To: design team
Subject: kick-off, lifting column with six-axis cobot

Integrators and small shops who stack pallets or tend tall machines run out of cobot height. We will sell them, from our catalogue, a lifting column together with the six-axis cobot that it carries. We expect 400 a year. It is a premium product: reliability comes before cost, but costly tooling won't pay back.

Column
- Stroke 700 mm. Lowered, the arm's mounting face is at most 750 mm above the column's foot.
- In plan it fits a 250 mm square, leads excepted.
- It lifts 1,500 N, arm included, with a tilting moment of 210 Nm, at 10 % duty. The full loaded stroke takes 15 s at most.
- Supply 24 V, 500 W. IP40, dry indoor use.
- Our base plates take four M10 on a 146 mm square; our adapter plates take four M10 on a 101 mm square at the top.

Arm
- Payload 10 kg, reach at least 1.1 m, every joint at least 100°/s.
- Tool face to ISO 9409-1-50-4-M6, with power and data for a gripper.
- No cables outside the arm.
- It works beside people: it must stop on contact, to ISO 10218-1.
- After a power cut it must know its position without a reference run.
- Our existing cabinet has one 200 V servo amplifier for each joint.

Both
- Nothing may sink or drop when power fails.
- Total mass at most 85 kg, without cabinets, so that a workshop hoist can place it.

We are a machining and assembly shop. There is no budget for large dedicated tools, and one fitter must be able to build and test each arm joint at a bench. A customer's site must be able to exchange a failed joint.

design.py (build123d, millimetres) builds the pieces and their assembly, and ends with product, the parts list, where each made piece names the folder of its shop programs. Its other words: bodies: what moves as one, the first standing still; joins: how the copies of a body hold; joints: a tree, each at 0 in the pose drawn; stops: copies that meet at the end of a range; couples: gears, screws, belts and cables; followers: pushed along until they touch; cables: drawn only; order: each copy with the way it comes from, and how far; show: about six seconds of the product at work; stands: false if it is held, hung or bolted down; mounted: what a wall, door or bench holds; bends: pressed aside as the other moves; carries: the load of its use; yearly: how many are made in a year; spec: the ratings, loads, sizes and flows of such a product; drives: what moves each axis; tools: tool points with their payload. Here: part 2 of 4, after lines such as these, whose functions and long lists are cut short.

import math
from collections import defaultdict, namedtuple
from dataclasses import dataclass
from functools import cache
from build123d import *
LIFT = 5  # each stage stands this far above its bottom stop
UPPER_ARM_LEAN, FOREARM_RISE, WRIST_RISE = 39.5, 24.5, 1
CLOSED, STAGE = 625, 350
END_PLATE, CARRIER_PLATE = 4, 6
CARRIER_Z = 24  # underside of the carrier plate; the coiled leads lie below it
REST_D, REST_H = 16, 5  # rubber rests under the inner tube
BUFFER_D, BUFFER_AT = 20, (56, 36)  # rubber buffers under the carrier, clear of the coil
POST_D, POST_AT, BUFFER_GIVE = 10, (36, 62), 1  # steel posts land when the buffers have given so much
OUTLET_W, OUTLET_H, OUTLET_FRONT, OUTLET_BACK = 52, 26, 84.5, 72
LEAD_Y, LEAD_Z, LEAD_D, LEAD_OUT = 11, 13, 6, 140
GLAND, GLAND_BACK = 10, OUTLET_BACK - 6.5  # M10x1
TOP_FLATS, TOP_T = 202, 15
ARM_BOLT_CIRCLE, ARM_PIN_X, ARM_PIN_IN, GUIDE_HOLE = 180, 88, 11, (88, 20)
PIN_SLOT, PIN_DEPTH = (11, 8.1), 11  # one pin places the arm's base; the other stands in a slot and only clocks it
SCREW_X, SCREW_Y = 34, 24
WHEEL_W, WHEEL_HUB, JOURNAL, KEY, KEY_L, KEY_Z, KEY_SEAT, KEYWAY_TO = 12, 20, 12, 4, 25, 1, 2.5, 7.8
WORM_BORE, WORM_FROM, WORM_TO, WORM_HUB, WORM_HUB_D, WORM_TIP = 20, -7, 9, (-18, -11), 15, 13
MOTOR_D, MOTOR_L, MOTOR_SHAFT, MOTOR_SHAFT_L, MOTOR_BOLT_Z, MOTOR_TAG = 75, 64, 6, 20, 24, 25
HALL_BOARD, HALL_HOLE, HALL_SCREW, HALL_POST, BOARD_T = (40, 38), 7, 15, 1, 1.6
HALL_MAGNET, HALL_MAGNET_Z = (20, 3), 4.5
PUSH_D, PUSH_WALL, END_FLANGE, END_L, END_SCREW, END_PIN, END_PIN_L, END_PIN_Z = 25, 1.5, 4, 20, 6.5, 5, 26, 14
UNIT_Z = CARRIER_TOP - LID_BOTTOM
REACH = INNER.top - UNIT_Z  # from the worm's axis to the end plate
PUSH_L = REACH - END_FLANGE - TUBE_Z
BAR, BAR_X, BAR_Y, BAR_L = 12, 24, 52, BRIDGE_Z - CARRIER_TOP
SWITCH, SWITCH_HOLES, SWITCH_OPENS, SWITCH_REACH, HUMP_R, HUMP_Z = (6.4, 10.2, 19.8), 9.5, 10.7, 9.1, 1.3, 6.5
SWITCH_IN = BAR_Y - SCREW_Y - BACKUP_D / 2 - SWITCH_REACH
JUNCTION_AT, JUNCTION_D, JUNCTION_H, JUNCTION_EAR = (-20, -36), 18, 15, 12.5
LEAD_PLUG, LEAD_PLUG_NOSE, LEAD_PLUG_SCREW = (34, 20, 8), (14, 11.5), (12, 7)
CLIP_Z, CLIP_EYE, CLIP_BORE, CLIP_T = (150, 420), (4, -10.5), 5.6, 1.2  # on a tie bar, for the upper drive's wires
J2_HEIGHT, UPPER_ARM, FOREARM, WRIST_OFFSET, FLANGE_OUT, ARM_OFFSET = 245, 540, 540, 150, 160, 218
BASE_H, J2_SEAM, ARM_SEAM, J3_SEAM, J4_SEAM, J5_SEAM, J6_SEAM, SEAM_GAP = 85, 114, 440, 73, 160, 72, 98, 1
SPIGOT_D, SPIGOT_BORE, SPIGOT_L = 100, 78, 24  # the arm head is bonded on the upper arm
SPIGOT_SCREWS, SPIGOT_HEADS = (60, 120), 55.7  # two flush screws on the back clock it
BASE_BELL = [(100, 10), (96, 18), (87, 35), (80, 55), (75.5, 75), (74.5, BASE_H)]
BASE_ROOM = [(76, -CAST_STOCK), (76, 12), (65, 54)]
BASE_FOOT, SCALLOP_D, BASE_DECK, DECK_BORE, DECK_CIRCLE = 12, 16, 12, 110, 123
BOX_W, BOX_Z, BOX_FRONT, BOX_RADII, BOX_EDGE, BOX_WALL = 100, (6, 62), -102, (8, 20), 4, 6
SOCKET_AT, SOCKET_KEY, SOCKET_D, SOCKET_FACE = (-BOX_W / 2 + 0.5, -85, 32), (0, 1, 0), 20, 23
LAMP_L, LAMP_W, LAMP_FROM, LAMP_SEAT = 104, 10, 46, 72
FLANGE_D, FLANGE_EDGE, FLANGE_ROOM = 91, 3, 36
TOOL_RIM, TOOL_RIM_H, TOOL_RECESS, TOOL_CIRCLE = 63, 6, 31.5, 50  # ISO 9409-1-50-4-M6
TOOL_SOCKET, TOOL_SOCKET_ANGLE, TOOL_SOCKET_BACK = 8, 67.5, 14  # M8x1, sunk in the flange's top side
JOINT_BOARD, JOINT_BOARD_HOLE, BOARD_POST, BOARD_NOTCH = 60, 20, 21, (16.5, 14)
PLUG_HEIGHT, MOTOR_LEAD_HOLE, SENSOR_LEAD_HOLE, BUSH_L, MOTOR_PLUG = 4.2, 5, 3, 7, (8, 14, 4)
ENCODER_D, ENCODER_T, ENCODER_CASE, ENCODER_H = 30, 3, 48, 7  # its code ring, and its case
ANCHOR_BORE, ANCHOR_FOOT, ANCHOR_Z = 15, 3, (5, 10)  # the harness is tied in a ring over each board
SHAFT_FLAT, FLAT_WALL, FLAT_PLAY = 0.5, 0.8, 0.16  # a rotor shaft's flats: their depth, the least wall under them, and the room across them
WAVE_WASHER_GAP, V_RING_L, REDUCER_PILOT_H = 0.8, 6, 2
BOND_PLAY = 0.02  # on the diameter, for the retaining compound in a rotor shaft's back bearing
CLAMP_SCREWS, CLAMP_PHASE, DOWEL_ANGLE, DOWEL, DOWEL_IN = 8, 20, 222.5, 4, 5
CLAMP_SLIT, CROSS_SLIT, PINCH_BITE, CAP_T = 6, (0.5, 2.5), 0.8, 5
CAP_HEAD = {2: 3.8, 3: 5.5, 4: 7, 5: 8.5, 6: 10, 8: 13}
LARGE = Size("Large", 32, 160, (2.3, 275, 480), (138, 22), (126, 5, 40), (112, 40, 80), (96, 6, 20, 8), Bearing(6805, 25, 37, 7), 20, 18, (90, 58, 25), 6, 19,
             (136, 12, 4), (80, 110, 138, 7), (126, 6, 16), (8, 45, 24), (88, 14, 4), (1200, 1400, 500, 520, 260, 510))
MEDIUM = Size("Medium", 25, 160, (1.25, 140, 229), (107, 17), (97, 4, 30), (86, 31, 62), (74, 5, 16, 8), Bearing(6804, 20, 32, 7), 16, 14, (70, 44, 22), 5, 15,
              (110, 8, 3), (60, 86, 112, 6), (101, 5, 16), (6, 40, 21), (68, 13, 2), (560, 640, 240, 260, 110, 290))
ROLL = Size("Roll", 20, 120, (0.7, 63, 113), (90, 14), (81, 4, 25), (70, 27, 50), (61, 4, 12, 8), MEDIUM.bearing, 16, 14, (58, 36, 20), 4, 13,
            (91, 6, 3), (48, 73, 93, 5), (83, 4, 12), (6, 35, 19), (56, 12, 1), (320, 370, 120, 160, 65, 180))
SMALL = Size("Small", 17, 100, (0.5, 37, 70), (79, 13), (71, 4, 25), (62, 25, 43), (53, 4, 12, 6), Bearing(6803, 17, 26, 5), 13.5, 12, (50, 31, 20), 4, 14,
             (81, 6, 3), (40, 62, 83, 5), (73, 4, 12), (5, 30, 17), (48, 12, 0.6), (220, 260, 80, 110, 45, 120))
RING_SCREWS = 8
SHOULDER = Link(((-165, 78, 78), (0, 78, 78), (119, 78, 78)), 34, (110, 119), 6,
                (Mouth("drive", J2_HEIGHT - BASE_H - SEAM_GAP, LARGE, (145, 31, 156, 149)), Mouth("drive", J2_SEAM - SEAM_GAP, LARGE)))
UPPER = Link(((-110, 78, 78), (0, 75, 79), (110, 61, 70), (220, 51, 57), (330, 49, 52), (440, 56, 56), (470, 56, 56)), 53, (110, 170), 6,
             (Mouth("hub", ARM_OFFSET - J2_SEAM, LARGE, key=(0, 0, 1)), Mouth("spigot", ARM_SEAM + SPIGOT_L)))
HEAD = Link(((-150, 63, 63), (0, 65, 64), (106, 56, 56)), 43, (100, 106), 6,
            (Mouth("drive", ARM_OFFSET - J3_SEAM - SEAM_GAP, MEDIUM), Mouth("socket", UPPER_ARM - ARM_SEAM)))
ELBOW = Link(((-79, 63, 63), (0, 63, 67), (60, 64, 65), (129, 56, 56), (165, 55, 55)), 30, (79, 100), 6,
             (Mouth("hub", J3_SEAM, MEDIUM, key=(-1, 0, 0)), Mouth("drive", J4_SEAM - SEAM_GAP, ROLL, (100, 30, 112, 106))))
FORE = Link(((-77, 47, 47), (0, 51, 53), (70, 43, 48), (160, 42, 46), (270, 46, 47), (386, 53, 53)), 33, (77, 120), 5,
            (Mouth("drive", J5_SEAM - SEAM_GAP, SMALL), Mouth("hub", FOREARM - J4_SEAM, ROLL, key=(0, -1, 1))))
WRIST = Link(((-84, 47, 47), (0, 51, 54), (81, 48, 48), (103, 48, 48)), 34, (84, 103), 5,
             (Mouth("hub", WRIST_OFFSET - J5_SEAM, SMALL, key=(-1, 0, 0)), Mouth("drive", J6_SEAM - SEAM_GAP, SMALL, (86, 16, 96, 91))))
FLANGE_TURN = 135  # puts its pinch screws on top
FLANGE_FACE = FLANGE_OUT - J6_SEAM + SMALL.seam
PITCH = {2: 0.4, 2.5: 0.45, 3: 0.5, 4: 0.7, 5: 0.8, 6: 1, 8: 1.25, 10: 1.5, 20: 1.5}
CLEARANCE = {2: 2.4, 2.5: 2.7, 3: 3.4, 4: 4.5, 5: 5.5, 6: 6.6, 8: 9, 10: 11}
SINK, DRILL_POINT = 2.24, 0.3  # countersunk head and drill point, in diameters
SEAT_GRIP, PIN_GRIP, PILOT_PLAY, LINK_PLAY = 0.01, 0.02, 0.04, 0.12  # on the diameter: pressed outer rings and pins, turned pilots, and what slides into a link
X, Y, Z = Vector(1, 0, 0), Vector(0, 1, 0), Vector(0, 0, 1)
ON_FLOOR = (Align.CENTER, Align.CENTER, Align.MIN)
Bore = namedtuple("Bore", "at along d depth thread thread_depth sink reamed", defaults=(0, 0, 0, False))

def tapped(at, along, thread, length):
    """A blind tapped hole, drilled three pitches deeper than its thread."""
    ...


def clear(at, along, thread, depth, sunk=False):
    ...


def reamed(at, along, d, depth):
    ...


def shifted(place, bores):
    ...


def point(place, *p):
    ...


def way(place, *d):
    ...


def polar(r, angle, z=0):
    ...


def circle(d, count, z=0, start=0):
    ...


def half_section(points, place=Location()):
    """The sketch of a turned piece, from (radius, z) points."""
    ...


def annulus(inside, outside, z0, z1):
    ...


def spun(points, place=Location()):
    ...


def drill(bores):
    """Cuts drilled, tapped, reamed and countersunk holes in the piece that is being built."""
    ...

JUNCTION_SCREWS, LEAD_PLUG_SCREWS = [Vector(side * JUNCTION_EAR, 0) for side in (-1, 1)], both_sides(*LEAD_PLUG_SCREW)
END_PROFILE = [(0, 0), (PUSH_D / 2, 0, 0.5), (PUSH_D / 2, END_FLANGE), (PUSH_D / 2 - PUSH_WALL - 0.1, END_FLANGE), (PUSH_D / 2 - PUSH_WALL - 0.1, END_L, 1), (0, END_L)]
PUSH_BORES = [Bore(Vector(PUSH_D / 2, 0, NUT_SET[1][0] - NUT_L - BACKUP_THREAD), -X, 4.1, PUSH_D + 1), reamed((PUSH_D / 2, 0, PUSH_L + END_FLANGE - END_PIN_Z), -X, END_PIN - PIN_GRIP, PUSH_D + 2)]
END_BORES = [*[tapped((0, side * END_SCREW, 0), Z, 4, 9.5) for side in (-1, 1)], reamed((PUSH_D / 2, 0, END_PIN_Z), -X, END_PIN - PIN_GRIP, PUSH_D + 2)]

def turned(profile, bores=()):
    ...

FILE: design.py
def make_push_tube():
    with BuildPart() as piece:
        revolve(annulus(PUSH_D - 2 * PUSH_WALL, PUSH_D, 0, PUSH_L), Axis.Z)
        drill(PUSH_BORES)
    return piece.part


def make_tube_end():
    return turned(END_PROFILE, END_BORES)


HALL_SCREWS = [(HALL_SCREW, -HALL_SCREW), (-HALL_SCREW, HALL_SCREW)]


def make_hall_board():
    with BuildPart() as piece:
        with BuildSketch():
            Rectangle(*HALL_BOARD)
            Circle(HALL_HOLE / 2, mode=Mode.SUBTRACT)
            with Locations(*HALL_SCREWS):
                Circle(CLEARANCE[2.5] / 2, mode=Mode.SUBTRACT)
        extrude(amount=BOARD_T)
    return piece.part


# ---------------------------------------------------------------- Arm links
def between(rows, s):
    """The row's sizes at s, on a smooth curve that doesn't overshoot the given rows."""
    rates = [[(v - u) / (b[0] - a[0]) for u, v in zip(a[1:], b[1:])] for a, b in zip(rows, rows[1:])]
    slopes = [[0, 0], *([2 * p * q / (p + q) if p * q > 0 else 0 for p, q in zip(a, b)] for a, b in zip(rates, rates[1:])), [0, 0]]
    k = min(sum(row[0] <= s for row in rows), len(rows) - 1) - 1
    h = rows[k + 1][0] - rows[k][0]
    t = (s - rows[k][0]) / h
    return [(1 + 2 * t) * (1 - t) ** 2 * a + t * (1 - t) ** 2 * h * p + t * t * (3 - 2 * t) * b + t * t * (t - 1) * h * q
            for a, b, p, q in zip(rows[k][1:], rows[k + 1][1:], slopes[k], slopes[k + 1])]


def link_section(link, s, wall):
    """An ellipse across the pipe. In the bend the sections fan out, which leaves the outside round and the inside creased."""
    ramp = lambda v, blend: max(v, 0) if abs(v) >= blend else (v + blend) ** 2 / (4 * blend)
    lean = lambda c, fan, leg: -ramp(fan - c, min(leg - fan, fan / 2)) / fan
    centre = Vector(ramp(s, link.corner), ramp(-s, link.corner))
    outward = Vector(lean(centre.X, link.fan[1], link.rows[-1][0]), lean(centre.Y, link.fan[0], -link.rows[0][0]))
    wide, high = (size - wall for size in between(link.rows, s))
    step, quarters = math.pi / 8, []
    for first in range(0, 16, 4):
        turns = [(first + k) * step for k in range(5)]
        points = [centre + outward * (wide * math.cos(t)) + Z * (high * math.sin(t)) for t in turns]
        ways = [(Z * (high * math.cos(t)) - outward * (wide * math.sin(t))) * step for t in (turns[0], turns[-1])]
        quarters.append(Edge.make_spline(points, ways, parameters=list(range(5)), scale=False))
    return Wire(quarters)


@cache
def skin(link, wall=0):
    """The link's outside; with wall, the room in it."""
    first, last, places = link.rows[0][0], link.rows[-1][0], [link.rows[0][0]]
    while places[-1] < last:
        places.append(places[-1] + 7.5 + max(abs(places[-1]) - max(link.fan), 0) / 10)
    return Solid.make_loft([link_section(link, first + (s - first) * (last - first) / (places[-1] - first), wall) for s in places])


def mouth_place(link, leg):
    """On the mouth's face, z pointing out of the link and x to the outside of the bend."""
    along, outward = ((Y, -X), (X, -Y))[leg]
    return Plane(along * link.mouths[leg].at, x_dir=outward, z_dir=along).location


def joint_place(link, leg):
    """Where the joint's own coordinates lie in the link."""
    mouth = link.mouths[leg]
    if mouth.kind == "drive":
        return mouth_place(link, leg) * Pos(0, 0, SEAM_GAP - mouth.size.seam) * Rot(0, 0, 0 if link is SHOULDER and leg == 0 else 90)
    along = (Y, X)[leg]
    return Plane(along * (mouth.at + mouth.size.seam), x_dir=mouth.key, z_dir=-along).location


def mouth_steps(mouth):
    """The machined bores from the face inward, as (diameter, depth); the last runs through the collar."""
    size = mouth.size
    if mouth.kind == "drive":
        floor = size.seam - SEAM_GAP + size.flange
        return [(size.ring[0], floor), (max(size.cup + 2, size.ring_screws[0] - 12), floor + size.collar)]
    if mouth.kind == "hub":
        floor = size.clamp_seat - size.seam
        return [(size.clamp[2], floor), (size.clamp_room, floor + 2 * size.clamp_screws[1] + 5)]
    return [(SPIGOT_D, SPIGOT_L + 1), (SPIGOT_D - 12, SPIGOT_L + 6)] if mouth.kind == "socket" else [(SPIGOT_BORE, SPIGOT_L + 6)]


def mouth_neck(mouth):
    """What is machined round the outside, as (diameter, depth)."""
    return (SPIGOT_D - 0.1, SPIGOT_L) if mouth.kind == "spigot" else mouth.ring and mouth.ring[:2]


def mouth_radius(link, leg):
    return max(between(link.rows, (link.mouths[leg].at - mouth_steps(link.mouths[leg])[-1][1]) * (1 if leg else -1)))


def link_room(link):
    """The cored room, which ends at the collar behind each mouth."""
    collars = []
    for leg, mouth in enumerate(link.mouths):
        (d, depth), rim = mouth_steps(mouth)[-1], mouth_radius(link, leg) + 1
        taper = 0.5 if (link, leg) == (SHOULDER, 1) else 4  # the first joint's motor passes close behind that collar
        collars.append(spun([(0, 20), (rim, 20), (rim, -depth - taper), (d / 2 + 2, -depth), (0, -depth)], mouth_place(link, leg) * Rot(0, 0, 50)))
    return skin(link, link.wall).cut(*collars)


def mouth_cuts(link, leg):
    mouth, place, wide = link.mouths[leg], mouth_place(link, leg) * Rot(0, 0, 50), mouth_radius(link, leg) + 4
    steps, neck = mouth_steps(mouth), mouth_neck(mouth)
    cut, last = [(0, 10), (wide, 10)], 0.5
    cut += [(wide, -neck[1]), (neck[0] / 2, -neck[1]), (neck[0] / 2, 0, 0.5)] if neck else [(wide, 0)]
    cut += [(steps[0][0] / 2, 0, 0.5)]
    for (d, depth), (following, _) in zip(steps, steps[1:]):
        cut += [(d / 2, -depth), (following / 2, -depth)]
    return spun([*cut, (steps[-1][0] / 2, -steps[-1][1] - last), (0, -steps[-1][1] - last)], place)


def spokes(angles, r, z):
    """Places of radial screws; their z points outward."""
    return [Plane(polar(r, angle, z), x_dir=Z, z_dir=polar(1, angle)).location for angle in angles]


def spigot_screws():
    return [mouth_place(HEAD, 1) * at for at in spokes(SPIGOT_SCREWS, SPIGOT_HEADS, -SPIGOT_L / 2)]


def clamp_bolts(s, z):
    return circle(s.clamp_screws[0], CLAMP_SCREWS, z, CLAMP_PHASE)


def dowel_at(s, z):
    return polar(s.clamp_screws[0] / 2, DOWEL_ANGLE, z)


def seat_bores(s):
    """In the floor that a clamp is bolted on."""
    _, thread, length = s.clamp_screws
    return [*[tapped(p, Z, thread, length - s.clamp[3] + 1.5 * PITCH[thread]) for p in clamp_bolts(s, s.clamp_seat)], reamed(dowel_at(s, s.clamp_seat), Z, DOWEL + 0.02, DOWEL_IN + 1.5)]


def key_slot(s):
    """Length and width of the way in for both pinch screws and their driver."""
    width = CAP_HEAD[s.pinch[0]] + 1.5
    return s.pinch_pitch + width, width


def key_window(s, place, play=0):
    with BuildPart() as window:
        with BuildSketch(Plane(place * Plane((0, s.pinch_y, sum(s.pinch_z) / 2), x_dir=Z, z_dir=X).location)):
            SlotOverall(*(size - 2 * play for size in key_slot(s)))
        extrude(amount=s.clamp[1])
    return window.part


def hub_leg(link):
    return [mouth.kind for mouth in link.mouths].index("hub")


def link_bores(link):
    bores = []
    for leg, mouth in enumerate(link.mouths):
        if mouth.kind == "drive":
            size = mouth.size
            across, thread, length = size.ring_screws
            deep = length - size.ring[1] - size.flange + 1.5 * PITCH[thread]
            bores += shifted(joint_place(link, leg), [tapped(p, -Z, thread, deep) for p in circle(across, RING_SCREWS, -size.flange, 180 / RING_SCREWS)])
        elif mouth.kind == "spigot":
            holes = [mouth_place(link, leg) * at for at in spokes([-angle for angle in SPIGOT_SCREWS], SPIGOT_D / 2, -SPIGOT_L / 2)]
            bores += [b for at in holes for b in shifted(at, [tapped((0, 0, 0), -Z, 5, (SPIGOT_D - SPIGOT_BORE) / 2 + 2)])]
        elif mouth.kind == "socket":
            bores += [b for at in spigot_screws() for b in shifted(at, [clear((0, 0, 0), -Z, 5, SPIGOT_HEADS - SPIGOT_D / 2 + 0.5, True)])]
        else:
            bores += shifted(joint_place(link, leg), seat_bores(mouth.size))
    return bores


LAMP_PLANE = Plane((0, 0, 0), x_dir=(1, -1, 0), z_dir=(-1, -1, 0))  # z runs out through the shoulder's corner


def lamp_window(play=0):
    with BuildPart() as window:
        with BuildSketch(LAMP_PLANE.offset(LAMP_FROM)):
            SlotOverall(LAMP_L - 2 * play, LAMP_W - 2 * play)
        extrude(amount=LAMP_L / 2 + LAMP_W)
    return window.part


def cast_link(link):
    with BuildPart() as piece:
        add(skin(link), clean=False)
        add(link_room(link), mode=Mode.SUBTRACT, clean=False)
        for leg, mouth in enumerate(link.mouths):
            add(mouth_cuts(link, leg), mode=Mode.SUBTRACT, clean=False)
            if mouth.kind == "hub":
                add(key_window(mouth.size, joint_place(link, leg)), mode=Mode.SUBTRACT, clean=False)
        if link is SHOULDER:
            add(lamp_window(), mode=Mode.SUBTRACT, clean=False)
        drill(link_bores(link))
    return piece.part


def make_shoulder():
    return cast_link(SHOULDER)


def make_upper_arm():
    return cast_link(UPPER)


def make_arm_head():
    return cast_link(HEAD)


def make_elbow():
    return cast_link(ELBOW)


def make_forearm():
    return cast_link(FORE)


def make_wrist():
    return cast_link(WRIST)


def key_cap(s, place, outside, radius):
    """Closes the way to the pinch screws flush with the skin. It is set in silicone"""
    with BuildPart() as piece:
        add(key_window(s, place, 0.1) & outside)
        add(spun([(0, s.clamp_z), (radius - CAP_T, s.clamp_z), (radius - CAP_T, s.clamp_end + 5), (0, s.clamp_end + 5)], place * Rot(0, 0, 180)), mode=Mode.SUBTRACT)
    return piece.part


def link_cap(link):
    leg = hub_leg(link)
    return key_cap(link.mouths[leg].size, joint_place(link, leg), skin(link), link.rows[-leg][1])


def make_upper_arm_cap():
    return link_cap(UPPER)


def make_elbow_cap():
    return link_cap(ELBOW)


def make_forearm_cap():
    return link_cap(FORE)


def make_wrist_cap():
    return link_cap(WRIST)


def make_lamp_lens():
    with BuildPart() as piece:
        add(lamp_window(0.1) & skin(SHOULDER))
        add(skin(SHOULDER, SHOULDER.wall), mode=Mode.SUBTRACT)
        add(spun([(0, LAMP_SEAT), (4.4, LAMP_SEAT), (4.4, LAMP_SEAT + 14), (0, LAMP_SEAT + 14)], LAMP_PLANE.location))
        drill(shifted(LAMP_PLANE.location, [Bore(Vector(0, 0, LAMP_SEAT), Z, 5.1, 8)]))
    return piece.part


BASE_JOINT = Plane((0, 0, BASE_H + LARGE.seam), x_dir=Y, z_dir=-Z).location
DECK_TOP = BASE_H + LARGE.seam - LARGE.hub_front
EARTH_AT, TAG_T, TAG_L = polar(DECK_CIRCLE / 2, 182.5, DECK_TOP - BASE_DECK), 0.8, 14  # the earth screw, under the deck
DECK_SCREWS = [point(BASE_JOINT, p) for p in circle(DECK_CIRCLE, 8, LARGE.hub_front, CLAMP_PHASE)]
DECK_DOWEL = point(BASE_JOINT, dowel_at(LARGE, LARGE.hub_front))
BASE_TOP_BORES = ([clear(p, -Z, 8, BASE_FOOT + 1) for p in circle(ARM_BOLT_CIRCLE, 4, BASE_FOOT, 45)]
                  + [clear(p, -Z, 5, BASE_DECK + 1) for p in DECK_SCREWS] + [reamed(DECK_DOWEL, -Z, DOWEL - PIN_GRIP, DOWEL_IN + 0.5)]
                  + [tapped(EARTH_AT + Z * BASE_DECK, -Z, 4, BASE_DECK + 1.5)])
BASE_PIN_BORES, PIN_SLOT_AT = [reamed((ARM_PIN_X, 0, 0), Z, 8 + 0.02, PIN_DEPTH)], (-ARM_PIN_X, 0)
SOCKET_BORES = [tapped(SOCKET_AT, X, SOCKET_D, BOX_WALL + 3)]


def base_bell(stock=0):
    with BuildPart() as piece:
        with BuildSketch(Plane.XZ):
            with BuildLine():
                Spline(*BASE_BELL, tangents=((0, 1), (0, 1)), tangent_scalars=(0.4, 1))
                top = [(BASE_BELL[-1][0], BASE_H + stock)] if stock else []
                Polyline(BASE_BELL[-1], *top, (0, BASE_H + stock), (0, -stock), (BASE_BELL[0][0], -stock), BASE_BELL[0])
            make_face()
        revolve(axis=Axis.Z)
    return piece.part


def base_box(wall=0):
    """The connector box on the -Y side of the base; with wall, the room in it."""
    with BuildPart() as piece:
        with BuildSketch(Plane.XZ.offset(-BOX_FRONT - wall)) as face:
            with Locations((0, sum(BOX_Z) / 2 - wall / 3)):
                Rectangle(BOX_W - 2 * wall, BOX_Z[1] - BOX_Z[0] - 8 * wall / 3)
            fillet(face.vertices().group_by(Axis.Y)[0], BOX_RADII[0])
            fillet(face.vertices().group_by(Axis.Y)[-1], BOX_RADII[1] - wall)
        extrude(amount=BOX_FRONT + BOX_W / 2 - 10)
        fillet(piece.faces().sort_by(Axis.Y)[0].edges(), BOX_EDGE)
    return piece.part


def base_room():
    return spun([(0, BASE_ROOM[0][1]), *BASE_ROOM, (0, BASE_ROOM[-1][1])]) + base_box(BOX_WALL)


def make_arm_base():
    seat, under = LARGE.hub[0] / 2, DECK_TOP - BASE_DECK
    with BuildPart() as piece:
        add(base_bell())
        add(base_box())
        add(base_room(), mode=Mode.SUBTRACT)
        bore = [(0, 0), (seat, 0), (seat, under), (DECK_BORE / 2, under), (DECK_BORE / 2, DECK_TOP), (seat, DECK_TOP), (seat, BASE_H - 0.5), (seat + 0.5, BASE_H), (0, BASE_H)]
        revolve(half_section(bore), Axis.Z, mode=Mode.SUBTRACT)
        with BuildSketch(Plane.XY.offset(BASE_FOOT)):
            with PolarLocations(ARM_BOLT_CIRCLE / 2 + SCALLOP_D / 2, 4, 45):
                SlotCenterToCenter(SCALLOP_D, SCALLOP_D)
        extrude(amount=BASE_H, mode=Mode.SUBTRACT)
        with BuildSketch(Plane(SOCKET_AT, z_dir=-X)):
            Circle(SOCKET_FACE / 2)
        extrude(amount=BOX_W / 2, mode=Mode.SUBTRACT)
        with BuildSketch():
            with Locations(PIN_SLOT_AT):
                SlotOverall(*PIN_SLOT)
        extrude(amount=PIN_DEPTH, mode=Mode.SUBTRACT)
        drill(BASE_TOP_BORES + BASE_PIN_BORES + SOCKET_BORES)
    return piece.part


def ring_profile(mouth):
    neck, width, first, last = mouth.ring
    return [((neck + LINK_PLAY) / 2, 0, 0.5), (first / 2, 0, 0.3), (last / 2, width, 0.3), ((neck + LINK_PLAY) / 2, width)]


def make_base_ring():
    return turned(ring_profile(SHOULDER.mouths[0]))


def make_forearm_ring():
    return turned(ring_profile(ELBOW.mouths[1]))


def make_wrist_ring():
    return turned(ring_profile(WRIST.mouths[1]))


FLANGE_SHOULDER, FLANGE_FLOOR, FLANGE_BORE = FLANGE_FACE - TOOL_RIM_H, FLANGE_FACE - TOOL_RIM_H - 4, SMALL.clamp_room
FLANGE_PROFILE = [(0, FLANGE_FLOOR), (FLANGE_ROOM / 2, FLANGE_FLOOR), (FLANGE_ROOM / 2, SMALL.clamp_end + 0.5), (FLANGE_BORE / 2, SMALL.clamp_end + 0.5),
                  (FLANGE_BORE / 2, SMALL.clamp_seat, 0.4), (SMALL.clamp[2] / 2, SMALL.clamp_seat),
                  (SMALL.clamp[2] / 2, SMALL.seam, 0.5), (FLANGE_D / 2, SMALL.seam, 0.3), (FLANGE_D / 2, FLANGE_SHOULDER, FLANGE_EDGE),
                  (TOOL_RIM / 2, FLANGE_SHOULDER), (TOOL_RIM / 2, FLANGE_FACE, 0.8), (TOOL_RECESS / 2, FLANGE_FACE, 0.5),
                  (TOOL_RECESS / 2, FLANGE_SHOULDER), (0, FLANGE_SHOULDER)]
TOOL_BORES = [tapped(p, -Z, 6, 9) if k else reamed(p, -Z, 6, 9) for k, p in enumerate(circle(TOOL_CIRCLE, 8, FLANGE_FACE, -FLANGE_TURN))]
TOOL_SOCKET_SUNK, TOOL_SOCKET_FACE, TOOL_SOCKET_L, TOOL_LEAD_HOLE = 2, 10, 6, 4.2
TOOL_SOCKET_AT = spokes([TOOL_SOCKET_ANGLE], FLANGE_D / 2 - TOOL_SOCKET_SUNK, FLANGE_FACE - TOOL_SOCKET_BACK)[0]
TOOL_SOCKET_BORES = shifted(TOOL_SOCKET_AT, [Bore(Vector(0, 0, 0), -Z, TOOL_SOCKET - 1, TOOL_SOCKET_L + 3, TOOL_SOCKET, TOOL_SOCKET_L + 1.5),
                                             Bore(Vector(0, 0, 0), -Z, TOOL_LEAD_HOLE, (FLANGE_D - FLANGE_ROOM) / 2)])


def make_tool_flange():
    with BuildPart() as piece:
        revolve(half_section(FLANGE_PROFILE), Axis.Z)
        add(key_window(SMALL, Location()), mode=Mode.SUBTRACT)
        with Locations(TOOL_SOCKET_AT):
            Cylinder(TOOL_SOCKET_FACE / 2, 2 * TOOL_SOCKET_SUNK, align=ON_FLOOR, mode=Mode.SUBTRACT)
        drill(TOOL_BORES + seat_bores(SMALL) + TOOL_SOCKET_BORES)
    return piece.part


def make_flange_cap():
    return key_cap(SMALL, Location(), Solid.make_cylinder(FLANGE_D / 2, FLANGE_SHOULDER), FLANGE_D / 2)


# ---------------------------------------------------------------- Arm joints
def housing_profile(s):
    """Its spigot centres it in the reducer. A wave washer lies between its lip and the front bearing."""
    seat, stator, flange, pilot, lip = s.bearing.outside / 2, s.motor[0] / 2, (s.ring[0] - LINK_PLAY) / 2, s.pilot / 2 - 0.01, WAVE_WASHER_GAP - 2
    return [(seat - 1.5, 0), (pilot - 3, 0), (pilot - 3, REDUCER_PILOT_H), (pilot, REDUCER_PILOT_H, 0.4), (pilot, 0), (flange, 0, 0.3), (flange, -s.flange, 0.6),
            (s.cup / 2, -s.flange), (s.cup / 2, s.cup_end, 0.5), (stator, s.cup_end, 0.4), (stator, s.stator_front), (stator - 3, s.stator_front),
            (stator - 3, s.front_wall), (seat, s.front_wall, 0.4), (seat, lip), (seat - 1.5, lip)]


def sensor_lead(s, z, along, depth):
    return Bore(Vector(s.cup_circle / 2, 0, z), along, SENSOR_LEAD_HOLE, depth)


def housing_bores(s):
    """Through the flange, then in the cup's rim. The way for the torque sensor's lead is drilled from both."""
    half = 1 - s.cup_end / 2
    return ([*[clear(p, -Z, s.ring_screws[1], s.flange + 1) for p in circle(s.ring_screws[0], RING_SCREWS, 0, 180 / RING_SCREWS)], sensor_lead(s, 0, -Z, half)],
            [*[tapped(p, Z, 3, 9) for p in circle(s.cup_circle, 4, s.cup_end, 45)], sensor_lead(s, s.cup_end, Z, half)])


def shield_profile(s):
    """The back bearing is shut in between its lip and the brake's flange, and takes the wave generator's thrust both ways."""
    seat, spigot = (s.bearing.outside - SEAT_GRIP) / 2, (s.motor[0] - PILOT_PLAY) / 2
    return [(seat, s.shield_back, 0.4), (s.cup / 2, s.shield_back, 0.3), (s.cup / 2, s.cup_end), (spigot, s.cup_end), (spigot, s.cup_end + 2, 0.4),
            (seat - 1.5, s.cup_end + 2), (seat - 1.5, s.cup_end), (seat, s.cup_end)]


def shield_bores(s):
    lead = Bore(Vector(s.lead_r, 0, s.shield_back), Z, MOTOR_LEAD_HOLE, s.bearing.width + 3)
    return [lead, sensor_lead(s, s.shield_back, Z, s.bearing.width + 1), *[clear(p, Z, 3, s.bearing.width + 1) for p in circle(s.cup_circle, 4, s.shield_back, 45)]]


def shaft_profile(s):
    """From the encoder's end to the wave generator's. The rotor, the back bearing and the encoder's ring are bonded on."""
    end, seat, rotor, bore = s.end_seat / 2 + 0.01, s.bearing.bore / 2, s.rotor_seat / 2, s.shaft_bore / 2
    (back, front), bonded = s.shaft_ends, seat - BOND_PLAY / 2
    return [(bore, back, 0.3), (end, back, 0.4), (end, s.shield_back), (bonded, s.shield_back + 0.5), (bonded, s.cup_end), (rotor, s.cup_end, 0.3),
            (rotor, s.stator_front - 2), (rotor + 1.5, s.stator_front - 2), (rotor + 1.5, s.front_wall - 1), (rotor, s.front_wall - 1), (rotor, s.front_wall),
            (seat, s.front_wall), (seat, 0), (end, 1), (end, front, 0.4), (bore, front, 0.3)]


def shaft_flats(s):
    """From and to: the brake's disc floats on one pair of flats, and the other pair drives the wave generator."""
    return (s.shaft_ends[0], s.shield_back), (1, s.shaft_ends[1])


def rotor_shaft(s):
    with BuildPart() as piece:
        revolve(half_section(shaft_profile(s)), Axis.Z)
        for low, high in shaft_flats(s):
            with Locations((0, 0, low)), PolarLocations(s.across_flats / 2, 2):
                Box(2 * SHAFT_FLAT, s.end_seat, high - low, align=(Align.MIN, Align.CENTER, Align.MIN), mode=Mode.SUBTRACT)
    return piece.part


def hub_profile(s):
    rim, pilot, bore = (s.hub[0] - LINK_PLAY) / 2, (s.output[0] + PILOT_PLAY) / 2, s.tube / 2 + 2
    spigot, pocket, tip = (s.clamp[0] - PILOT_PLAY) / 2, s.clamp[0] / 2 - 9, s.clamp_end - 0.5
    return [(bore, s.output[1], 0.5), (pilot, s.output[1]), (pilot, s.seam, 0.5), (rim, s.seam, 0.3), (rim, s.hub_front, 0.8), (spigot + 2, s.hub_front),
            (spigot + 2, s.clamp_z), (spigot, s.clamp_z), (spigot, tip, 1), (pocket, tip, 1), (pocket, s.hub_front), (bore, s.hub_front, 0.5)]


def hub_grooves(s):
    """Diameter, from and to of the grooves that the pinch screws pass through."""
    half = s.pinch[0] / 4 + 1
    return [(s.clamp[0] - 2 * PINCH_BITE - 0.6, z - half, z + half) for z in s.pinch_z]


def hub_bores(s):
    """The large hub also takes the base's screws."""
    across, thread, _, count = s.output_screws
    bores = [clear(p, -Z, thread, s.hub[1] + 1) for p in circle(across, count, s.hub_front)] + [reamed(dowel_at(s, s.hub_front), -Z, DOWEL + 0.02, s.hub[1] + s.hub[2] + 1)]
    return bores + ([tapped(p, -Z, 5, 9.5) for p in circle(DECK_CIRCLE, 8, s.hub_front, CLAMP_PHASE)] if s is LARGE else [])


def joint_hub(s):
    with BuildPart() as piece:
        revolve(half_section(hub_profile(s)), Axis.Z)
        for d, low, high in hub_grooves(s):
            revolve(annulus(d, s.clamp[0] + 1, low, high), Axis.Z, mode=Mode.SUBTRACT)
        drill(hub_bores(s))
    return piece.part


def clamp_profile(s):
    bore, outside, flange = s.clamp[0] / 2, s.clamp[1] / 2, (s.clamp[2] - LINK_PLAY) / 2
    return [(bore, s.clamp_z, 0.6), (flange, s.clamp_z, 0.3), (flange, s.clamp_seat, 0.6), (outside, s.clamp_seat), (outside, s.clamp_end, 0.5), (bore, s.clamp_end, 0.3)]


def clamp_bores(s):
    return [*[clear(p, Z, s.clamp_screws[1], s.clamp[3] + 1) for p in clamp_bolts(s, s.clamp_z)], reamed(dowel_at(s, s.clamp_z), Z, DOWEL - PIN_GRIP, s.clamp[3] + 2)]


def pinch_heads(s):
    return [Vector(s.pinch[2], s.pinch_y, z) for z in s.pinch_z]


def pinch_bores(s):
    """Tapped through the far lug, then opened up as far as the slit."""
    thread, length, seat = s.pinch
    return [tapped(p, -X, thread, length + 2.5 * thread) for p in pinch_heads(s)], [clear(p, -X, thread, seat) for p in pinch_heads(s)]


def link_clamp(s):
    """A flanged collar, slit on +Y. A cross slit frees that half of it from the flange."""
    outside, (low, high) = s.clamp[1], (s.clamp_seat + z for z in CROSS_SLIT)
    with BuildPart() as piece:
        revolve(half_section(clamp_profile(s), Rot(0, 0, -90)), Axis.Z)
        with Locations(*[Plane(p, z_dir=X) for p in pinch_heads(s)]):
            Cylinder(CAP_HEAD[s.pinch[0]] / 2 + 0.5, outside / 2, align=ON_FLOOR, mode=Mode.SUBTRACT)
        drill(clamp_bores(s) + sum(pinch_bores(s), []))
        with BuildSketch(Plane((0, 0, low + outside / 2), x_dir=Z, z_dir=Y)):
            SlotOverall(outside, CLAMP_SLIT)
        extrude(amount=outside, mode=Mode.SUBTRACT)
        with Locations((0, 0, low)):
            Box(2 * outside, outside, high - low, align=(Align.CENTER, Align.MIN, Align.MIN), mode=Mode.SUBTRACT)
    return piece.part

def cable_tube(s):
    """Nylon, so that the harness meets no metal edge. It is bonded in the hub, and flares to the spigot's end."""
    inside, outside, seat, tip = s.tube / 2 - 1, s.tube / 2, s.tube / 2 + 1.9, s.clamp_end + 0.5
    return turned([(inside, s.tube_end, 0.35), (outside, s.tube_end, 0.2), (outside, s.output[1] - 1), (seat, s.output[1] + 0.5), (seat, s.hub_front), (seat + 1.6, s.hub_front),
                   (seat + 1.6, s.hub_front + 1.5), (outside + 0.5, s.hub_front + 3), (outside + 1, tip - 10), (outside + 4, tip, 0.4), (outside + 2.5, tip, 0.4),
                   (inside + 1.2, tip - 6), (inside + 0.3, tip - 14), (inside, s.hub_front)])


def make_large_motor_housing():
    return turned(housing_profile(LARGE), sum(housing_bores(LARGE), []))


def make_large_shield():
    return turned(shield_profile(LARGE), shield_bores(LARGE))


def make_large_rotor_shaft():
    return rotor_shaft(LARGE)


def make_large_hub():
    return joint_hub(LARGE)


def make_large_clamp():
    return link_clamp(LARGE)


def make_large_cable_tube():
    return cable_tube(LARGE)


def make_medium_motor_housing():
    return turned(housing_profile(MEDIUM), sum(housing_bores(MEDIUM), []))


def make_medium_shield():
    return turned(shield_profile(MEDIUM), shield_bores(MEDIUM))


def make_medium_rotor_shaft():
    return rotor_shaft(MEDIUM)


def make_medium_hub():
    return joint_hub(MEDIUM)


def make_medium_clamp():
    return link_clamp(MEDIUM)


def make_medium_cable_tube():
    return cable_tube(MEDIUM)


def make_roll_motor_housing():
    return turned(housing_profile(ROLL), sum(housing_bores(ROLL), []))


def make_roll_shield():
    return turned(shield_profile(ROLL), shield_bores(ROLL))


def make_roll_rotor_shaft():
    return rotor_shaft(ROLL)


def make_roll_hub():
    return joint_hub(ROLL)


def make_roll_clamp():
    return link_clamp(ROLL)


def make_roll_cable_tube():
    return cable_tube(ROLL)


def make_small_motor_housing():
    return turned(housing_profile(SMALL), sum(housing_bores(SMALL), []))


def make_small_shield():
    return turned(shield_profile(SMALL), shield_bores(SMALL))


def make_small_rotor_shaft():
    return rotor_shaft(SMALL)


def make_small_hub():
    return joint_hub(SMALL)


def make_small_clamp():
    return link_clamp(SMALL)


def make_small_cable_tube():
    return cable_tube(SMALL)


def make_cable_anchor():
    """Stands on the joint board. A tie through its two windows binds the harness, so that no twist or pull reaches the plugs."""
    (low, high), bore = ANCHOR_Z, ANCHOR_BORE / 2
    with BuildPart() as piece:
        with BuildSketch(Plane.XY.offset(low)):
            Rectangle(6, 2 * BOARD_POST - 6)
            Circle(bore + 2.5)
        extrude(amount=high - low)
        with GridLocations(0, 2 * BOARD_POST - 9, 1, 2):
            Box(6, 3, low, align=ON_FLOOR)
        with GridLocations(0, 2 * BOARD_POST, 1, 2):
            Box(6, 6.5, ANCHOR_FOOT, align=ON_FLOOR)
            Cylinder(CLEARANCE[2.5] / 2, ANCHOR_FOOT, align=ON_FLOOR, mode=Mode.SUBTRACT)
        revolve(half_section([(0, low), (bore + 1, low), (bore, low + 1), (bore, high - 1.2), (bore + 1.2, high), (0, high)]), Axis.Z, mode=Mode.SUBTRACT)
        with Locations((0, 0, (low + high) / 2)):
            Box(ANCHOR_BORE + 6, 1.5, 2.6, mode=Mode.SUBTRACT)
    return piece.part


def make_joint_board():
    with BuildPart() as piece:
        with BuildSketch():
            Circle(JOINT_BOARD / 2)
            Circle(JOINT_BOARD_HOLE / 2, mode=Mode.SUBTRACT)
            with Locations((BOARD_NOTCH[0] + JOINT_BOARD / 2, 0)):
                SlotOverall(JOINT_BOARD, BOARD_NOTCH[1], mode=Mode.SUBTRACT)
            with GridLocations(0, 2 * BOARD_POST, 1, 2):
                Circle(CLEARANCE[2.5] / 2, mode=Mode.SUBTRACT)
        extrude(amount=BOARD_T)
    return piece.part


# ---------------------------------------------------------------- Bought parts
HEX_KEY = {2: 1.5, 3: 2.5, 4: 3, 5: 4, 6: 5, 8: 6, 10: 8}


def screw(profile, key, top, depth):
    with BuildPart() as piece:
        revolve(half_section(profile), Axis.Z)
        with BuildSketch(Plane.XY.offset(top)):
            RegularPolygon(key / 2, 6, major_radius=False)
        extrude(amount=-depth, mode=Mode.SUBTRACT)
    return piece.part


def make_cap_screw(d, length):
    head = CAP_HEAD[d] / 2
    return screw([(0, -length), (d / 2, -length, 0.12 * d), (d / 2, 0), (head, 0), (head, d, 0.09 * d), (0, d)], HEX_KEY[d], d, 0.55 * d)


def make_sunk_screw(d, length):
    profile = [(0, -length), (d / 2, -length, 0.1 * d), (d / 2, (1 - SINK) * d / 2), (SINK * d / 2, 0), (0, 0)]
    return screw(profile, {3: 2, 4: 2.5, 5: 3, 10: 6}[d], 0, 0.44 * d)


def make_set_screw(d, length):
    return screw([(0, -length), (d / 2, -length, min(0.12 * d, 0.6)), (d / 2, 0), (0, 0)], d / 2, 0, 0.39 * length)


def make_board_screw(length):
    with BuildPart() as piece:
        revolve(half_section([(0, -length), (1.25, -length, 0.3), (1.25, 0), (2.5, 0), (2.5, 2.1, 1.1), (0, 2.1)]), Axis.Z)
        with BuildSketch(Plane.XY.offset(2.1)):
            Rectangle(2.6, 0.6)
            Rectangle(0.6, 2.6)
        extrude(amount=-1.2, mode=Mode.SUBTRACT)
    return piece.part


def make_pin(d, length):
    return turned([(0, 0), (d / 2, 0, 0.5), (d / 2, length, 0.5), (0, length)])


def make_ring(inside, outside, z0, z1):
    with BuildPart() as piece:
        revolve(annulus(inside, outside, z0, z1), Axis.Z)
    return piece.part


def raceway(b, play):
    """The inner ring's outside, with the groove that the balls run in."""
    r, half, deep = (b.bore + 0.32 * (b.outside - b.bore)) / 2 + play, b.width / 2, 0.04 * (b.outside - b.bore)
    return [(r, 0.3), (r, half - 3 * deep + play), (r - deep, half - deep + play), (r - deep, half + deep - play), (r, half + 3 * deep - play), (r, b.width - 0.3)]


def make_inner_ring(b):
    race = raceway(b, 0)
    return turned([(b.bore / 2, 0), (race[0][0], 0), *race[1:-1], (race[0][0], b.width), (b.bore / 2, b.width)])


def make_outer_ring(b):
    """With the balls and their seals."""
    land = (b.outside - 0.32 * (b.outside - b.bore)) / 2
    return turned([(land, 0.3), (land, 0), (b.outside / 2, 0), (b.outside / 2, b.width), (land, b.width), (land, b.width - 0.3), *raceway(b, 0.04)[::-1]])


def make_locknut():
    with BuildPart() as piece:
        with BuildSketch():
            RegularPolygon(8, 6, major_radius=False)
        extrude(amount=5)
        revolve(half_section([(5, 0), (9.3, 0, 1.3), (9.3, 5, 1.3), (5, 5)]), Axis.Z, mode=Mode.INTERSECT)
    return piece.part


def make_washer(size):
    return make_ring(size[0], size[1], 0, size[2])


def make_earth_tag():
    """The barrel points along +Y."""
    with BuildPart() as piece:
        with BuildSketch():
            Circle(4)
            Rectangle(3, TAG_L, align=(Align.CENTER, Align.MIN))
            Circle(2.15, mode=Mode.SUBTRACT)
        extrude(amount=TAG_T)
        with Locations(Plane((0, TAG_L, 2), z_dir=-Y)):
            Cylinder(1.9, 6, align=ON_FLOOR)
    return piece.part


def make_key():
    with BuildPart() as piece:
        with BuildSketch(Plane((JOURNAL / 2 - KEY_SEAT, 0, KEY_Z), x_dir=Z, z_dir=X)):
            SlotOverall(KEY_L, KEY)
        extrude(amount=KEY)
    return piece.part


def make_buffer():
    return turned([(0, -CARRIER_Z + END_PLATE), (BUFFER_D / 2, -CARRIER_Z + END_PLATE, 1), (BUFFER_D / 2, 0), (2, 0), (2, CARRIER_PLATE), (0, CARRIER_PLATE)])


def make_stop_post():
    foot = END_PLATE + BUFFER_GIVE - CARRIER_Z
    return turned([(0, foot), (POST_D / 2, foot, 0.5), (POST_D / 2, 0), (2, 0), (2, CARRIER_PLATE), (0, CARRIER_PLATE)])


def make_rest():
    return turned([(0, -REST_H), (REST_D / 2 - 1.3, -REST_H), (REST_D / 2, 0), (0, 0)])


# The lift motor's z runs along its shaft, from its front face; x points to the lead screw.
MOTOR_BOLTS = [Vector(0, side * (MOTOR_BOLT_Z - 0.5), -MOTOR_L) for side in (-1, 1)]
HALL_PLACE = Plane((0, 0, -MOTOR_L - HALL_POST), x_dir=X, z_dir=-Z).location
HALL_BORES = shifted(HALL_PLACE, [tapped((x, y, 0), -Z, 2.5, 5.5) for x, y in HALL_SCREWS])


def make_lift_motor():
    with BuildPart() as piece:
        spigot, shaft = WORM_BORE / 2 - 0.02, MOTOR_SHAFT / 2 + 0.1
        revolve(half_section([(shaft, 1.5), (spigot, 1.5, 0.3), (spigot, 0), (MOTOR_D / 2, 0, 1), (MOTOR_D / 2, -MOTOR_L, 1.5), (shaft, -MOTOR_L)]), Axis.Z)
        with Locations(*[b.at for b in HALL_BORES]):
            Cylinder(2.5, HALL_POST, align=ON_FLOOR)
        with Locations(*[(side * MOTOR_TAG, 0, -MOTOR_L - 6) for side in (-1, 1)]):
            Box(0.8, 6.3, 6, align=ON_FLOOR)
        drill(HALL_BORES + [clear(p, Z, 4, MOTOR_L + 1) for p in MOTOR_BOLTS])
    return piece.part


def make_motor_shaft():
    """With a flat for the worm's set screw."""
    back, r = -MOTOR_L - HALL_MAGNET_Z - HALL_MAGNET[1], MOTOR_SHAFT / 2
    with BuildPart() as piece:
        revolve(half_section([(0, back), (r, back, 0.3), (r, MOTOR_SHAFT_L, 0.4), (0, MOTOR_SHAFT_L)]), Axis.Z)
        with Locations((r - 0.5, 0, 3)):
            Box(1, MOTOR_SHAFT, MOTOR_SHAFT_L, align=(Align.MIN, Align.CENTER, Align.MIN), mode=Mode.SUBTRACT)
    return piece.part


# The end switch's x runs along its screws, y away from the nut, z toward the lever's tip.
SWITCH_TOP, LEVER_HINGE, LEVER_L, LEVER_T = -7.3, -9, 15.6, 0.3
LEVER_FREE = 16  # degrees


def make_switch():
    with BuildPart() as piece:
        with Locations((0, SWITCH_TOP, 0)):
            Box(*SWITCH, align=(Align.MIN, Align.MIN, Align.CENTER))
        with Locations(*[(SWITCH[0] / 2, SWITCH_TOP + SWITCH[1], z) for z in (-8, 8)]):
            Box(2.8, 3, 0.5, align=(Align.CENTER, Align.MIN, Align.CENTER))
        drill([clear((0, 0, side * SWITCH_HOLES / 2), X, 2, SWITCH[0] + 1) for side in (-1, 1)])
    return piece.part


def make_switch_lever():
    """From its hinge along z, with a simulated roller at its tip."""
    with BuildPart() as piece:
        with BuildSketch(Plane.YZ.offset(1.2)):
            with Locations((0, LEVER_L)):
                Circle(HUMP_R)
                Circle(HUMP_R - LEVER_T, mode=Mode.SUBTRACT)
                Rectangle(HUMP_R, 2 * HUMP_R, align=(Align.MIN, Align.CENTER), mode=Mode.SUBTRACT)
            Rectangle(LEVER_T, LEVER_L - HUMP_R + LEVER_T, align=(Align.MAX, Align.MIN))
        extrude(amount=SWITCH[0] - 2.4, dir=X)
    return piece.part


def make_junction():
    """The socket, from the carrier's underside."""
    with BuildPart() as piece:
        Cylinder(JUNCTION_D / 2 - 0.1, JUNCTION_H, align=ON_FLOOR)
        with BuildSketch(Plane.XY.offset(CARRIER_PLATE)):
            RectangleRounded(2 * JUNCTION_EAR + 6, JUNCTION_D, 3)
        extrude(amount=2)
        Cylinder(LEAD_PLUG_NOSE[0] / 2 + 0.05, LEAD_PLUG_NOSE[1] + 0.5, align=ON_FLOOR, mode=Mode.SUBTRACT)
        drill([clear(p + Z * CARRIER_PLATE, Z, 2, 3) for p in JUNCTION_SCREWS])
    return piece.part


def make_lead_plug():
    """Its shell is put on once the leads are through the outlet, and clamps both where they enter from -X."""
    with BuildPart() as piece:
        with BuildSketch():
            RectangleRounded(*LEAD_PLUG[:2], 3)
        extrude(amount=-LEAD_PLUG[2])
        revolve(half_section([(0, 0), (LEAD_PLUG_NOSE[0] / 2, 0), (LEAD_PLUG_NOSE[0] / 2, LEAD_PLUG_NOSE[1], 0.8), (0, LEAD_PLUG_NOSE[1])]), Axis.Z)
        drill([clear(p, -Z, 3, LEAD_PLUG[2] + 1) for p in LEAD_PLUG_SCREWS])
    return piece.part


def make_cable_clip():
    """In the tie bar's coordinates."""
    with BuildPart() as piece:
        with BuildSketch():
            with Locations((BAR / 2, CLIP_EYE[1])):
                Rectangle(CLIP_T, 3.5 - CLIP_EYE[1], align=(Align.MIN, Align.MIN))
            with Locations(CLIP_EYE):
                Circle(CLIP_BORE / 2 + CLIP_T)
                Circle(CLIP_BORE / 2, mode=Mode.SUBTRACT)
        extrude(amount=3, both=True)
        drill([clear((BAR / 2, -SWITCH_IN, 0), X, 2, CLIP_T + 1)])
    return piece.part


def make_lead():
    """Threaded strain relief, cord and round plug, from the outlet's face."""
    inside, cord, plug = GLAND_BACK - OUTLET_FRONT, LEAD_D / 2, LEAD_OUT - 58
    return turned([(0, inside), (GLAND / 2, inside, 0.5), (GLAND / 2, 0), (6.5, 0), (6.5, 3), (5, 4), (4, 22), (cord, 22),
                   (cord, plug), (4, plug), (5, plug + 14), (8, plug + 17), (8, plug + 30), (7, plug + 31), (7, plug + 40), (8.5, plug + 40),
                   (8.5, plug + 45), (6.5, plug + 45), (6.5, LEAD_OUT), (5.8, LEAD_OUT), (5.8, LEAD_OUT - 8), (0, LEAD_OUT - 8)])


def make_arm_socket():
    return turned([(0, -9), (SOCKET_D / 2, -9, 0.8), (SOCKET_D / 2, 0), (SOCKET_FACE / 2 - 0.5, 0), (SOCKET_FACE / 2 - 0.5, 4, 0.5), (8.5, 4), (8.5, -3), (0, -3)])


def make_tool_socket():
    face, top = TOOL_SOCKET_FACE / 2 - 0.25, TOOL_SOCKET_SUNK - 0.3
    return turned([(0, -TOOL_SOCKET_L), (TOOL_SOCKET / 2, -TOOL_SOCKET_L, 0.5), (TOOL_SOCKET / 2, 0), (face, 0), (face, top, 0.3), (3, top), (3, -2), (0, -2)])


def make_motor_plug():
    """Socket and plug as mated; its stem stands in the brake's lead hole."""
    (d, length, deep), stem = MOTOR_PLUG, MOTOR_LEAD_HOLE / 2 - 0.02
    return turned([(0, -length), (d / 2, -length, 1), (d / 2, 0), (stem, 0), (stem, deep, 0.3), (0, deep)])


def make_lamp():
    with BuildPart() as piece:
        revolve(half_section([(0, 0), (2.9, 0), (2.9, 1), (2.5, 1), (2.5, 6.1), (1.8, 7.9), (0, 8.6)]), Axis.Z)
        with GridLocations(2.5, 0, 2, 1):
            Box(0.5, 0.5, 4, align=(Align.CENTER, Align.CENTER, Align.MAX))
    return piece.part


def make_reducer_ring(s):
    """The flexspline, with the crossed roller bearing's outer ring. The torque sensor's gauges lie on its diaphragm, and their lead leaves its back."""
    outside, inside, cup, front = s.ring[0] / 2 - 0.02, s.output[0] / 2 + 0.1, s.output[2] / 2 - 0.1, s.output[1] - 2
    profile = [(s.pilot / 2, 0, 0.3), (outside, 0, 0.5), (outside, s.ring[1], 0.5), (inside, s.ring[1]), (inside, 2), (cup, 2), (cup, front), (cup - 0.6, front),
               (cup - 0.6, REDUCER_PILOT_H), (s.pilot / 2, REDUCER_PILOT_H)]
    return turned(profile, [clear(p, Z, s.ring_screws[1], s.ring[1] + 1) for p in circle(s.ring_screws[0], RING_SCREWS, 0, 180 / RING_SCREWS)])


def output_bores(s):
    across, thread, length, count = s.output_screws
    return [tapped(p, -Z, thread, length - s.hub[1] + 2) for p in circle(across, count, s.output[1])]


def make_reducer_output(s):
    """The circular spline, with the crossed roller bearing's inner ring."""
    return turned([(s.output[2] / 2, 2.1), (s.output[0] / 2, 2.1), (s.output[0] / 2, s.output[1], 0.5), (s.output[2] / 2, s.output[1])], output_bores(s))


def on_flats(s, profile):
    """A turned part whose bore fits the rotor shaft's flats."""
    with BuildPart() as piece:
        revolve(half_section(profile), Axis.Z)
        with BuildSketch():
            Circle(s.end_seat / 2 + 0.04)
            Rectangle(s.across_flats + FLAT_PLAY, 2 * s.end_seat, mode=Mode.INTERSECT)
        extrude(amount=2 * s.output[0], both=True, mode=Mode.SUBTRACT)
    return piece.part


def make_wave_generator(s):
    """Its hub holds an Oldham coupling, and its nose carries the inner seal."""
    hub, cam, front = s.end_seat / 2 + 4, s.output[2] / 2 - 0.8, s.output[1] - V_RING_L
    back = front - s.output[2] / 6
    return on_flats(s, [(0, 1), (hub, 1), (hub, back), (cam, back), (cam, front), (hub - 2, front), (hub - 2, s.shaft_ends[1], 0.4), (0, s.shaft_ends[1])])


def make_inner_seal(s):
    """A V-ring, stretched 3 % on the wave generator's nose. Its lip runs on the hub, and keeps the reducer's grease out of the hollow shaft."""
    r, z = 0.97 * (s.end_seat / 2 + 2), s.output[1] - V_RING_L
    return turned([(r, z), (r + 3, z), (r + 3, z + 3), (r + 1.2, z + 3.4), (r + 4, z + V_RING_L - 0.5), (r + 3.6, z + V_RING_L), (r + 3, z + V_RING_L), (r, z + 4)])


def make_wave_washer(b):
    return make_ring(b.outside - 4, b.outside - 0.4, -2, WAVE_WASHER_GAP - 2)


def make_seal(s):
    """As fitted, with its lip on the reducer's output."""
    inside, outside, front = s.output[0] / 2, s.ring[0] / 2, s.seam - SEAM_GAP
    return turned([(inside, s.seal_z), (inside + 1.5, s.seal_z), (inside + 2.5, front - 1.5), (outside - 2, front - 1.5), (outside - 2, s.seal_z),
                   (outside + 0.04, s.seal_z, 0.5), (outside + 0.04, front), (inside + 1, front), (inside, s.seal_z + 1)])


def make_stator(s):
    return make_ring(s.motor[1], s.motor[0] - 0.04, s.stator_back, s.stator_front)


def make_rotor(s):
    return make_ring(s.rotor_seat + 0.04, s.motor[1] - 1, s.stator_back + 2, s.stator_front - 2)


def post_bores(s):
    return [tapped((0, side * BOARD_POST, s.brake_back), Z, 2.5, 5.5) for side in (-1, 1)]


def make_brake(s):
    """Flange, armature and coil."""
    body, disc, bore, flange = s.brake[0] / 2, s.lead_r - 3.5, s.end_seat / 2 + 3.5, s.shield_back - 3
    with BuildPart() as piece:
        revolve(half_section([(bore, s.brake_back), (body, s.brake_back, 0.5), (body, flange), (s.cup / 2, flange), (s.cup / 2, s.shield_back),
                              (bore, s.shield_back), (bore, s.shield_back - 1.8), (disc, s.shield_back - 1.8), (disc, flange - 1.2), (bore, flange - 1.2)]), Axis.Z)
        drill([*post_bores(s), Bore(Vector(s.lead_r, 0, s.shield_back), -Z, MOTOR_LEAD_HOLE, s.brake[1] + 1), sensor_lead(s, s.shield_back, -Z, 3.5),
               *[clear(p, -Z, 3, 3.5) for p in circle(s.cup_circle, 4, s.shield_back, 45)]])
    return piece.part


def make_brake_disc(s):
    hub, disc, z = s.end_seat / 2 + 3, s.lead_r - 4, s.shield_back
    return on_flats(s, [(0, z - 0.3), (hub, z - 0.3), (hub, z - 2), (disc, z - 2), (disc, z - 4), (hub, z - 4), (hub, s.brake_back - 0.7), (0, s.brake_back - 0.7)])


def make_encoder(s):
    """The case round the code ring, with its coils and the wire that counts turns without power. The joint board lies on its two bosses."""
    z, room, bore = s.brake_back, ENCODER_D / 2 + 0.4, JOINT_BOARD_HOLE / 2
    with BuildPart() as piece:
        revolve(half_section([(room, z), (ENCODER_CASE / 2, z), (ENCODER_CASE / 2, s.board_z + 1, 0.5), (bore, s.board_z + 1), (bore, s.board_z + 2.4), (room, s.board_z + 2.4)]), Axis.Z)
        with Locations((0, 0, s.board_z)), GridLocations(0, 2 * BOARD_POST, 1, 2):
            Cylinder(2.4, 2, align=ON_FLOOR)
        with BuildSketch(Plane.XY.offset(z)):
            with Locations((BOARD_NOTCH[0] + JOINT_BOARD / 2, 0)):
                SlotOverall(JOINT_BOARD, BOARD_NOTCH[1])
        extrude(amount=-ENCODER_H, mode=Mode.SUBTRACT)
        drill([clear(b.at, -Z, 2.5, ENCODER_H + 1) for b in post_bores(s)])
    return piece.part


def make_encoder_ring(s):
    return make_ring(s.end_seat + 0.06, ENCODER_D, s.brake_back - 1 - ENCODER_T, s.brake_back - 1)


# ---------------------------------------------------------------- Where the links stand
FRAME, STAGE_1, STAGE_2 = Location(), Pos(0, 0, LIFT), Pos(0, 0, 2 * LIFT)
UNITS = (STAGE_1 * Pos(SCREW_X, SCREW_Y, UNIT_Z), STAGE_1 * Pos(SCREW_X, -SCREW_Y, END_PLATE + REACH) * Rot(180, 0, 0))
JUNCTION_PLACE = STAGE_1 * Pos(*JUNCTION_AT, CARRIER_Z)
ARM_BASE = STAGE_2 * Pos(0, 0, CLOSED + TOP_T)
AT_J2 = ARM_BASE * Pos(0, 0, J2_HEIGHT) * Rot(0, -UPPER_ARM_LEAN, 0)
AT_J3 = AT_J2 * Pos(0, 0, UPPER_ARM) * Rot(0, UPPER_ARM_LEAN - FOREARM_RISE, 0)
AT_J5 = AT_J3 * Pos(FOREARM, 0, 0) * Rot(0, -WRIST_RISE, 0)


def legs(crossing, leg_0, leg_1):
    return Plane(crossing, x_dir=leg_1, z_dir=leg_1.cross(leg_0)).location


LINK_AT = {SHOULDER: ARM_BASE * legs((0, 0, J2_HEIGHT), -Z, -Y), UPPER: AT_J2 * legs((0, -ARM_OFFSET, 0), Y, Z),
           HEAD: AT_J2 * legs((0, -ARM_OFFSET, UPPER_ARM), Y, -Z), ELBOW: AT_J3 * legs((0, 0, 0), -Y, X),
           FORE: AT_J3 * legs((FOREARM, 0, 0), -Y, -X), WRIST: AT_J5 * legs((0, -WRIST_OFFSET, 0), Y, X)}


def joint_at(link, leg):
    return LINK_AT[link] * joint_place(link, leg)


# An arm joint: its size, range and speed; the casting that holds it, with its body and place; and the body and place of its output.
# Within these ranges the controller keeps the links clear of each other and of the column.
ArmJoint = namedtuple("ArmJoint", "size range speed holder body at output output_at")
ARM_JOINTS = {
    "J1": ArmJoint(LARGE, (-190, 190), 120, "Shoulder-1", "shoulder", joint_at(SHOULDER, 0), "inner", ARM_BASE * BASE_JOINT),
    "J2": ArmJoint(LARGE, (UPPER_ARM_LEAN - 180, UPPER_ARM_LEAN + 180), 120, "Shoulder-1", "shoulder", joint_at(SHOULDER, 1), "upper arm", joint_at(UPPER, 0)),
    "J3": ArmJoint(MEDIUM, (UPPER_ARM_LEAN - FOREARM_RISE - 285, UPPER_ARM_LEAN - FOREARM_RISE + 285), 180, "Arm head-1", "upper arm", joint_at(HEAD, 0), "elbow", joint_at(ELBOW, 0)),
    "J4": ArmJoint(ROLL, (-190, 190), 180, "Elbow-1", "elbow", joint_at(ELBOW, 1), "forearm", joint_at(FORE, 1)),
    "J5": ArmJoint(SMALL, (-180 - WRIST_RISE, 180 - WRIST_RISE), 180, "Forearm-1", "forearm", joint_at(FORE, 0), "wrist", joint_at(WRIST, 0)),
    "J6": ArmJoint(SMALL, (-225, 225), 180, "Wrist-1", "wrist", joint_at(WRIST, 1), "flange", joint_at(WRIST, 1) * Rot(0, 0, FLANGE_TURN)),
}

# ---------------------------------------------------------------- Putting it together
# Each copy is entered where it is fitted: its place, its body, its step and what it is joined to.
PLACES, BODIES, SCREWS = defaultdict(list), defaultdict(list, frame=[]), {}
JOINS, JOINTS, COUPLES, FOLLOWERS, DRIVES, STOPS, BENDS, ORDER = [], [], [], [], [], [], [], []


def copy(piece, at, body):
    PLACES[piece].append(at)
    BODIES[body].append(name := f"{piece}-{len(PLACES[piece])}")
    return name


def put(steps, names, side=None, travel=0, **more):
    steps.append({"put": list(names), **({"from": [round(c, 6) for c in side], "travel": travel} if side else {}), **more})


def fit(steps, piece, at, body, side=None, travel=0, joins=(), **more):
    """Fits one copy from that side (in its own coordinates), and gives its name."""
    name = copy(piece, at, body)
    put(steps, [name], side and way(at, side), travel, **more)
    JOINS.extend([name, other, how] for other, how in joins)
    return name


def fit_unit(steps, parts, side=None, travel=0):
    """Fits the parts of one bought unit in one step."""
    names = [copy(*part) for part in parts]
    put(steps, names, side and way(parts[0][1], side), travel)
    return names


def fit_bearing(steps, b, at, shaft, housing, side, travel):
    return fit_unit(steps, [(f"Bearing {b.number} inner ring", at, shaft), (f"Bearing {b.number} outer ring", at, housing)], side, travel)


def fit_group(steps, name, own_steps, side=None, travel=0, **more):
    steps.append({"group": name, "steps": own_steps})
    put(steps, ["@" + name], side, travel, **more)


def fasten(steps, kind, d, length, places, body, sunk=2):
    """Drives screws at those places, whose z points away from the work. Parallel ones share a step."""
    SCREWS[piece := f"{kind} screw M{d}x{length}"] = (kind, d, length)
    sides = defaultdict(list)
    for at in places:
        sides[tuple(round(c, 6) + 0.0 for c in way(at, Z))].append(copy(piece, at, body))
    for side, names in sides.items():
        put(steps, names, side, length + sunk)
    return sum(sides.values(), [])


def heads(frame, points, side):
    return [frame * Plane(p, z_dir=side).location for p in points]


def hinge(name, on, moves, at, axis, **more):
    JOINTS.append({"name": name, "type": "hinge", "on": on, "moves": moves, "at": list(at.position), "axis": list(way(at, axis)), **more})
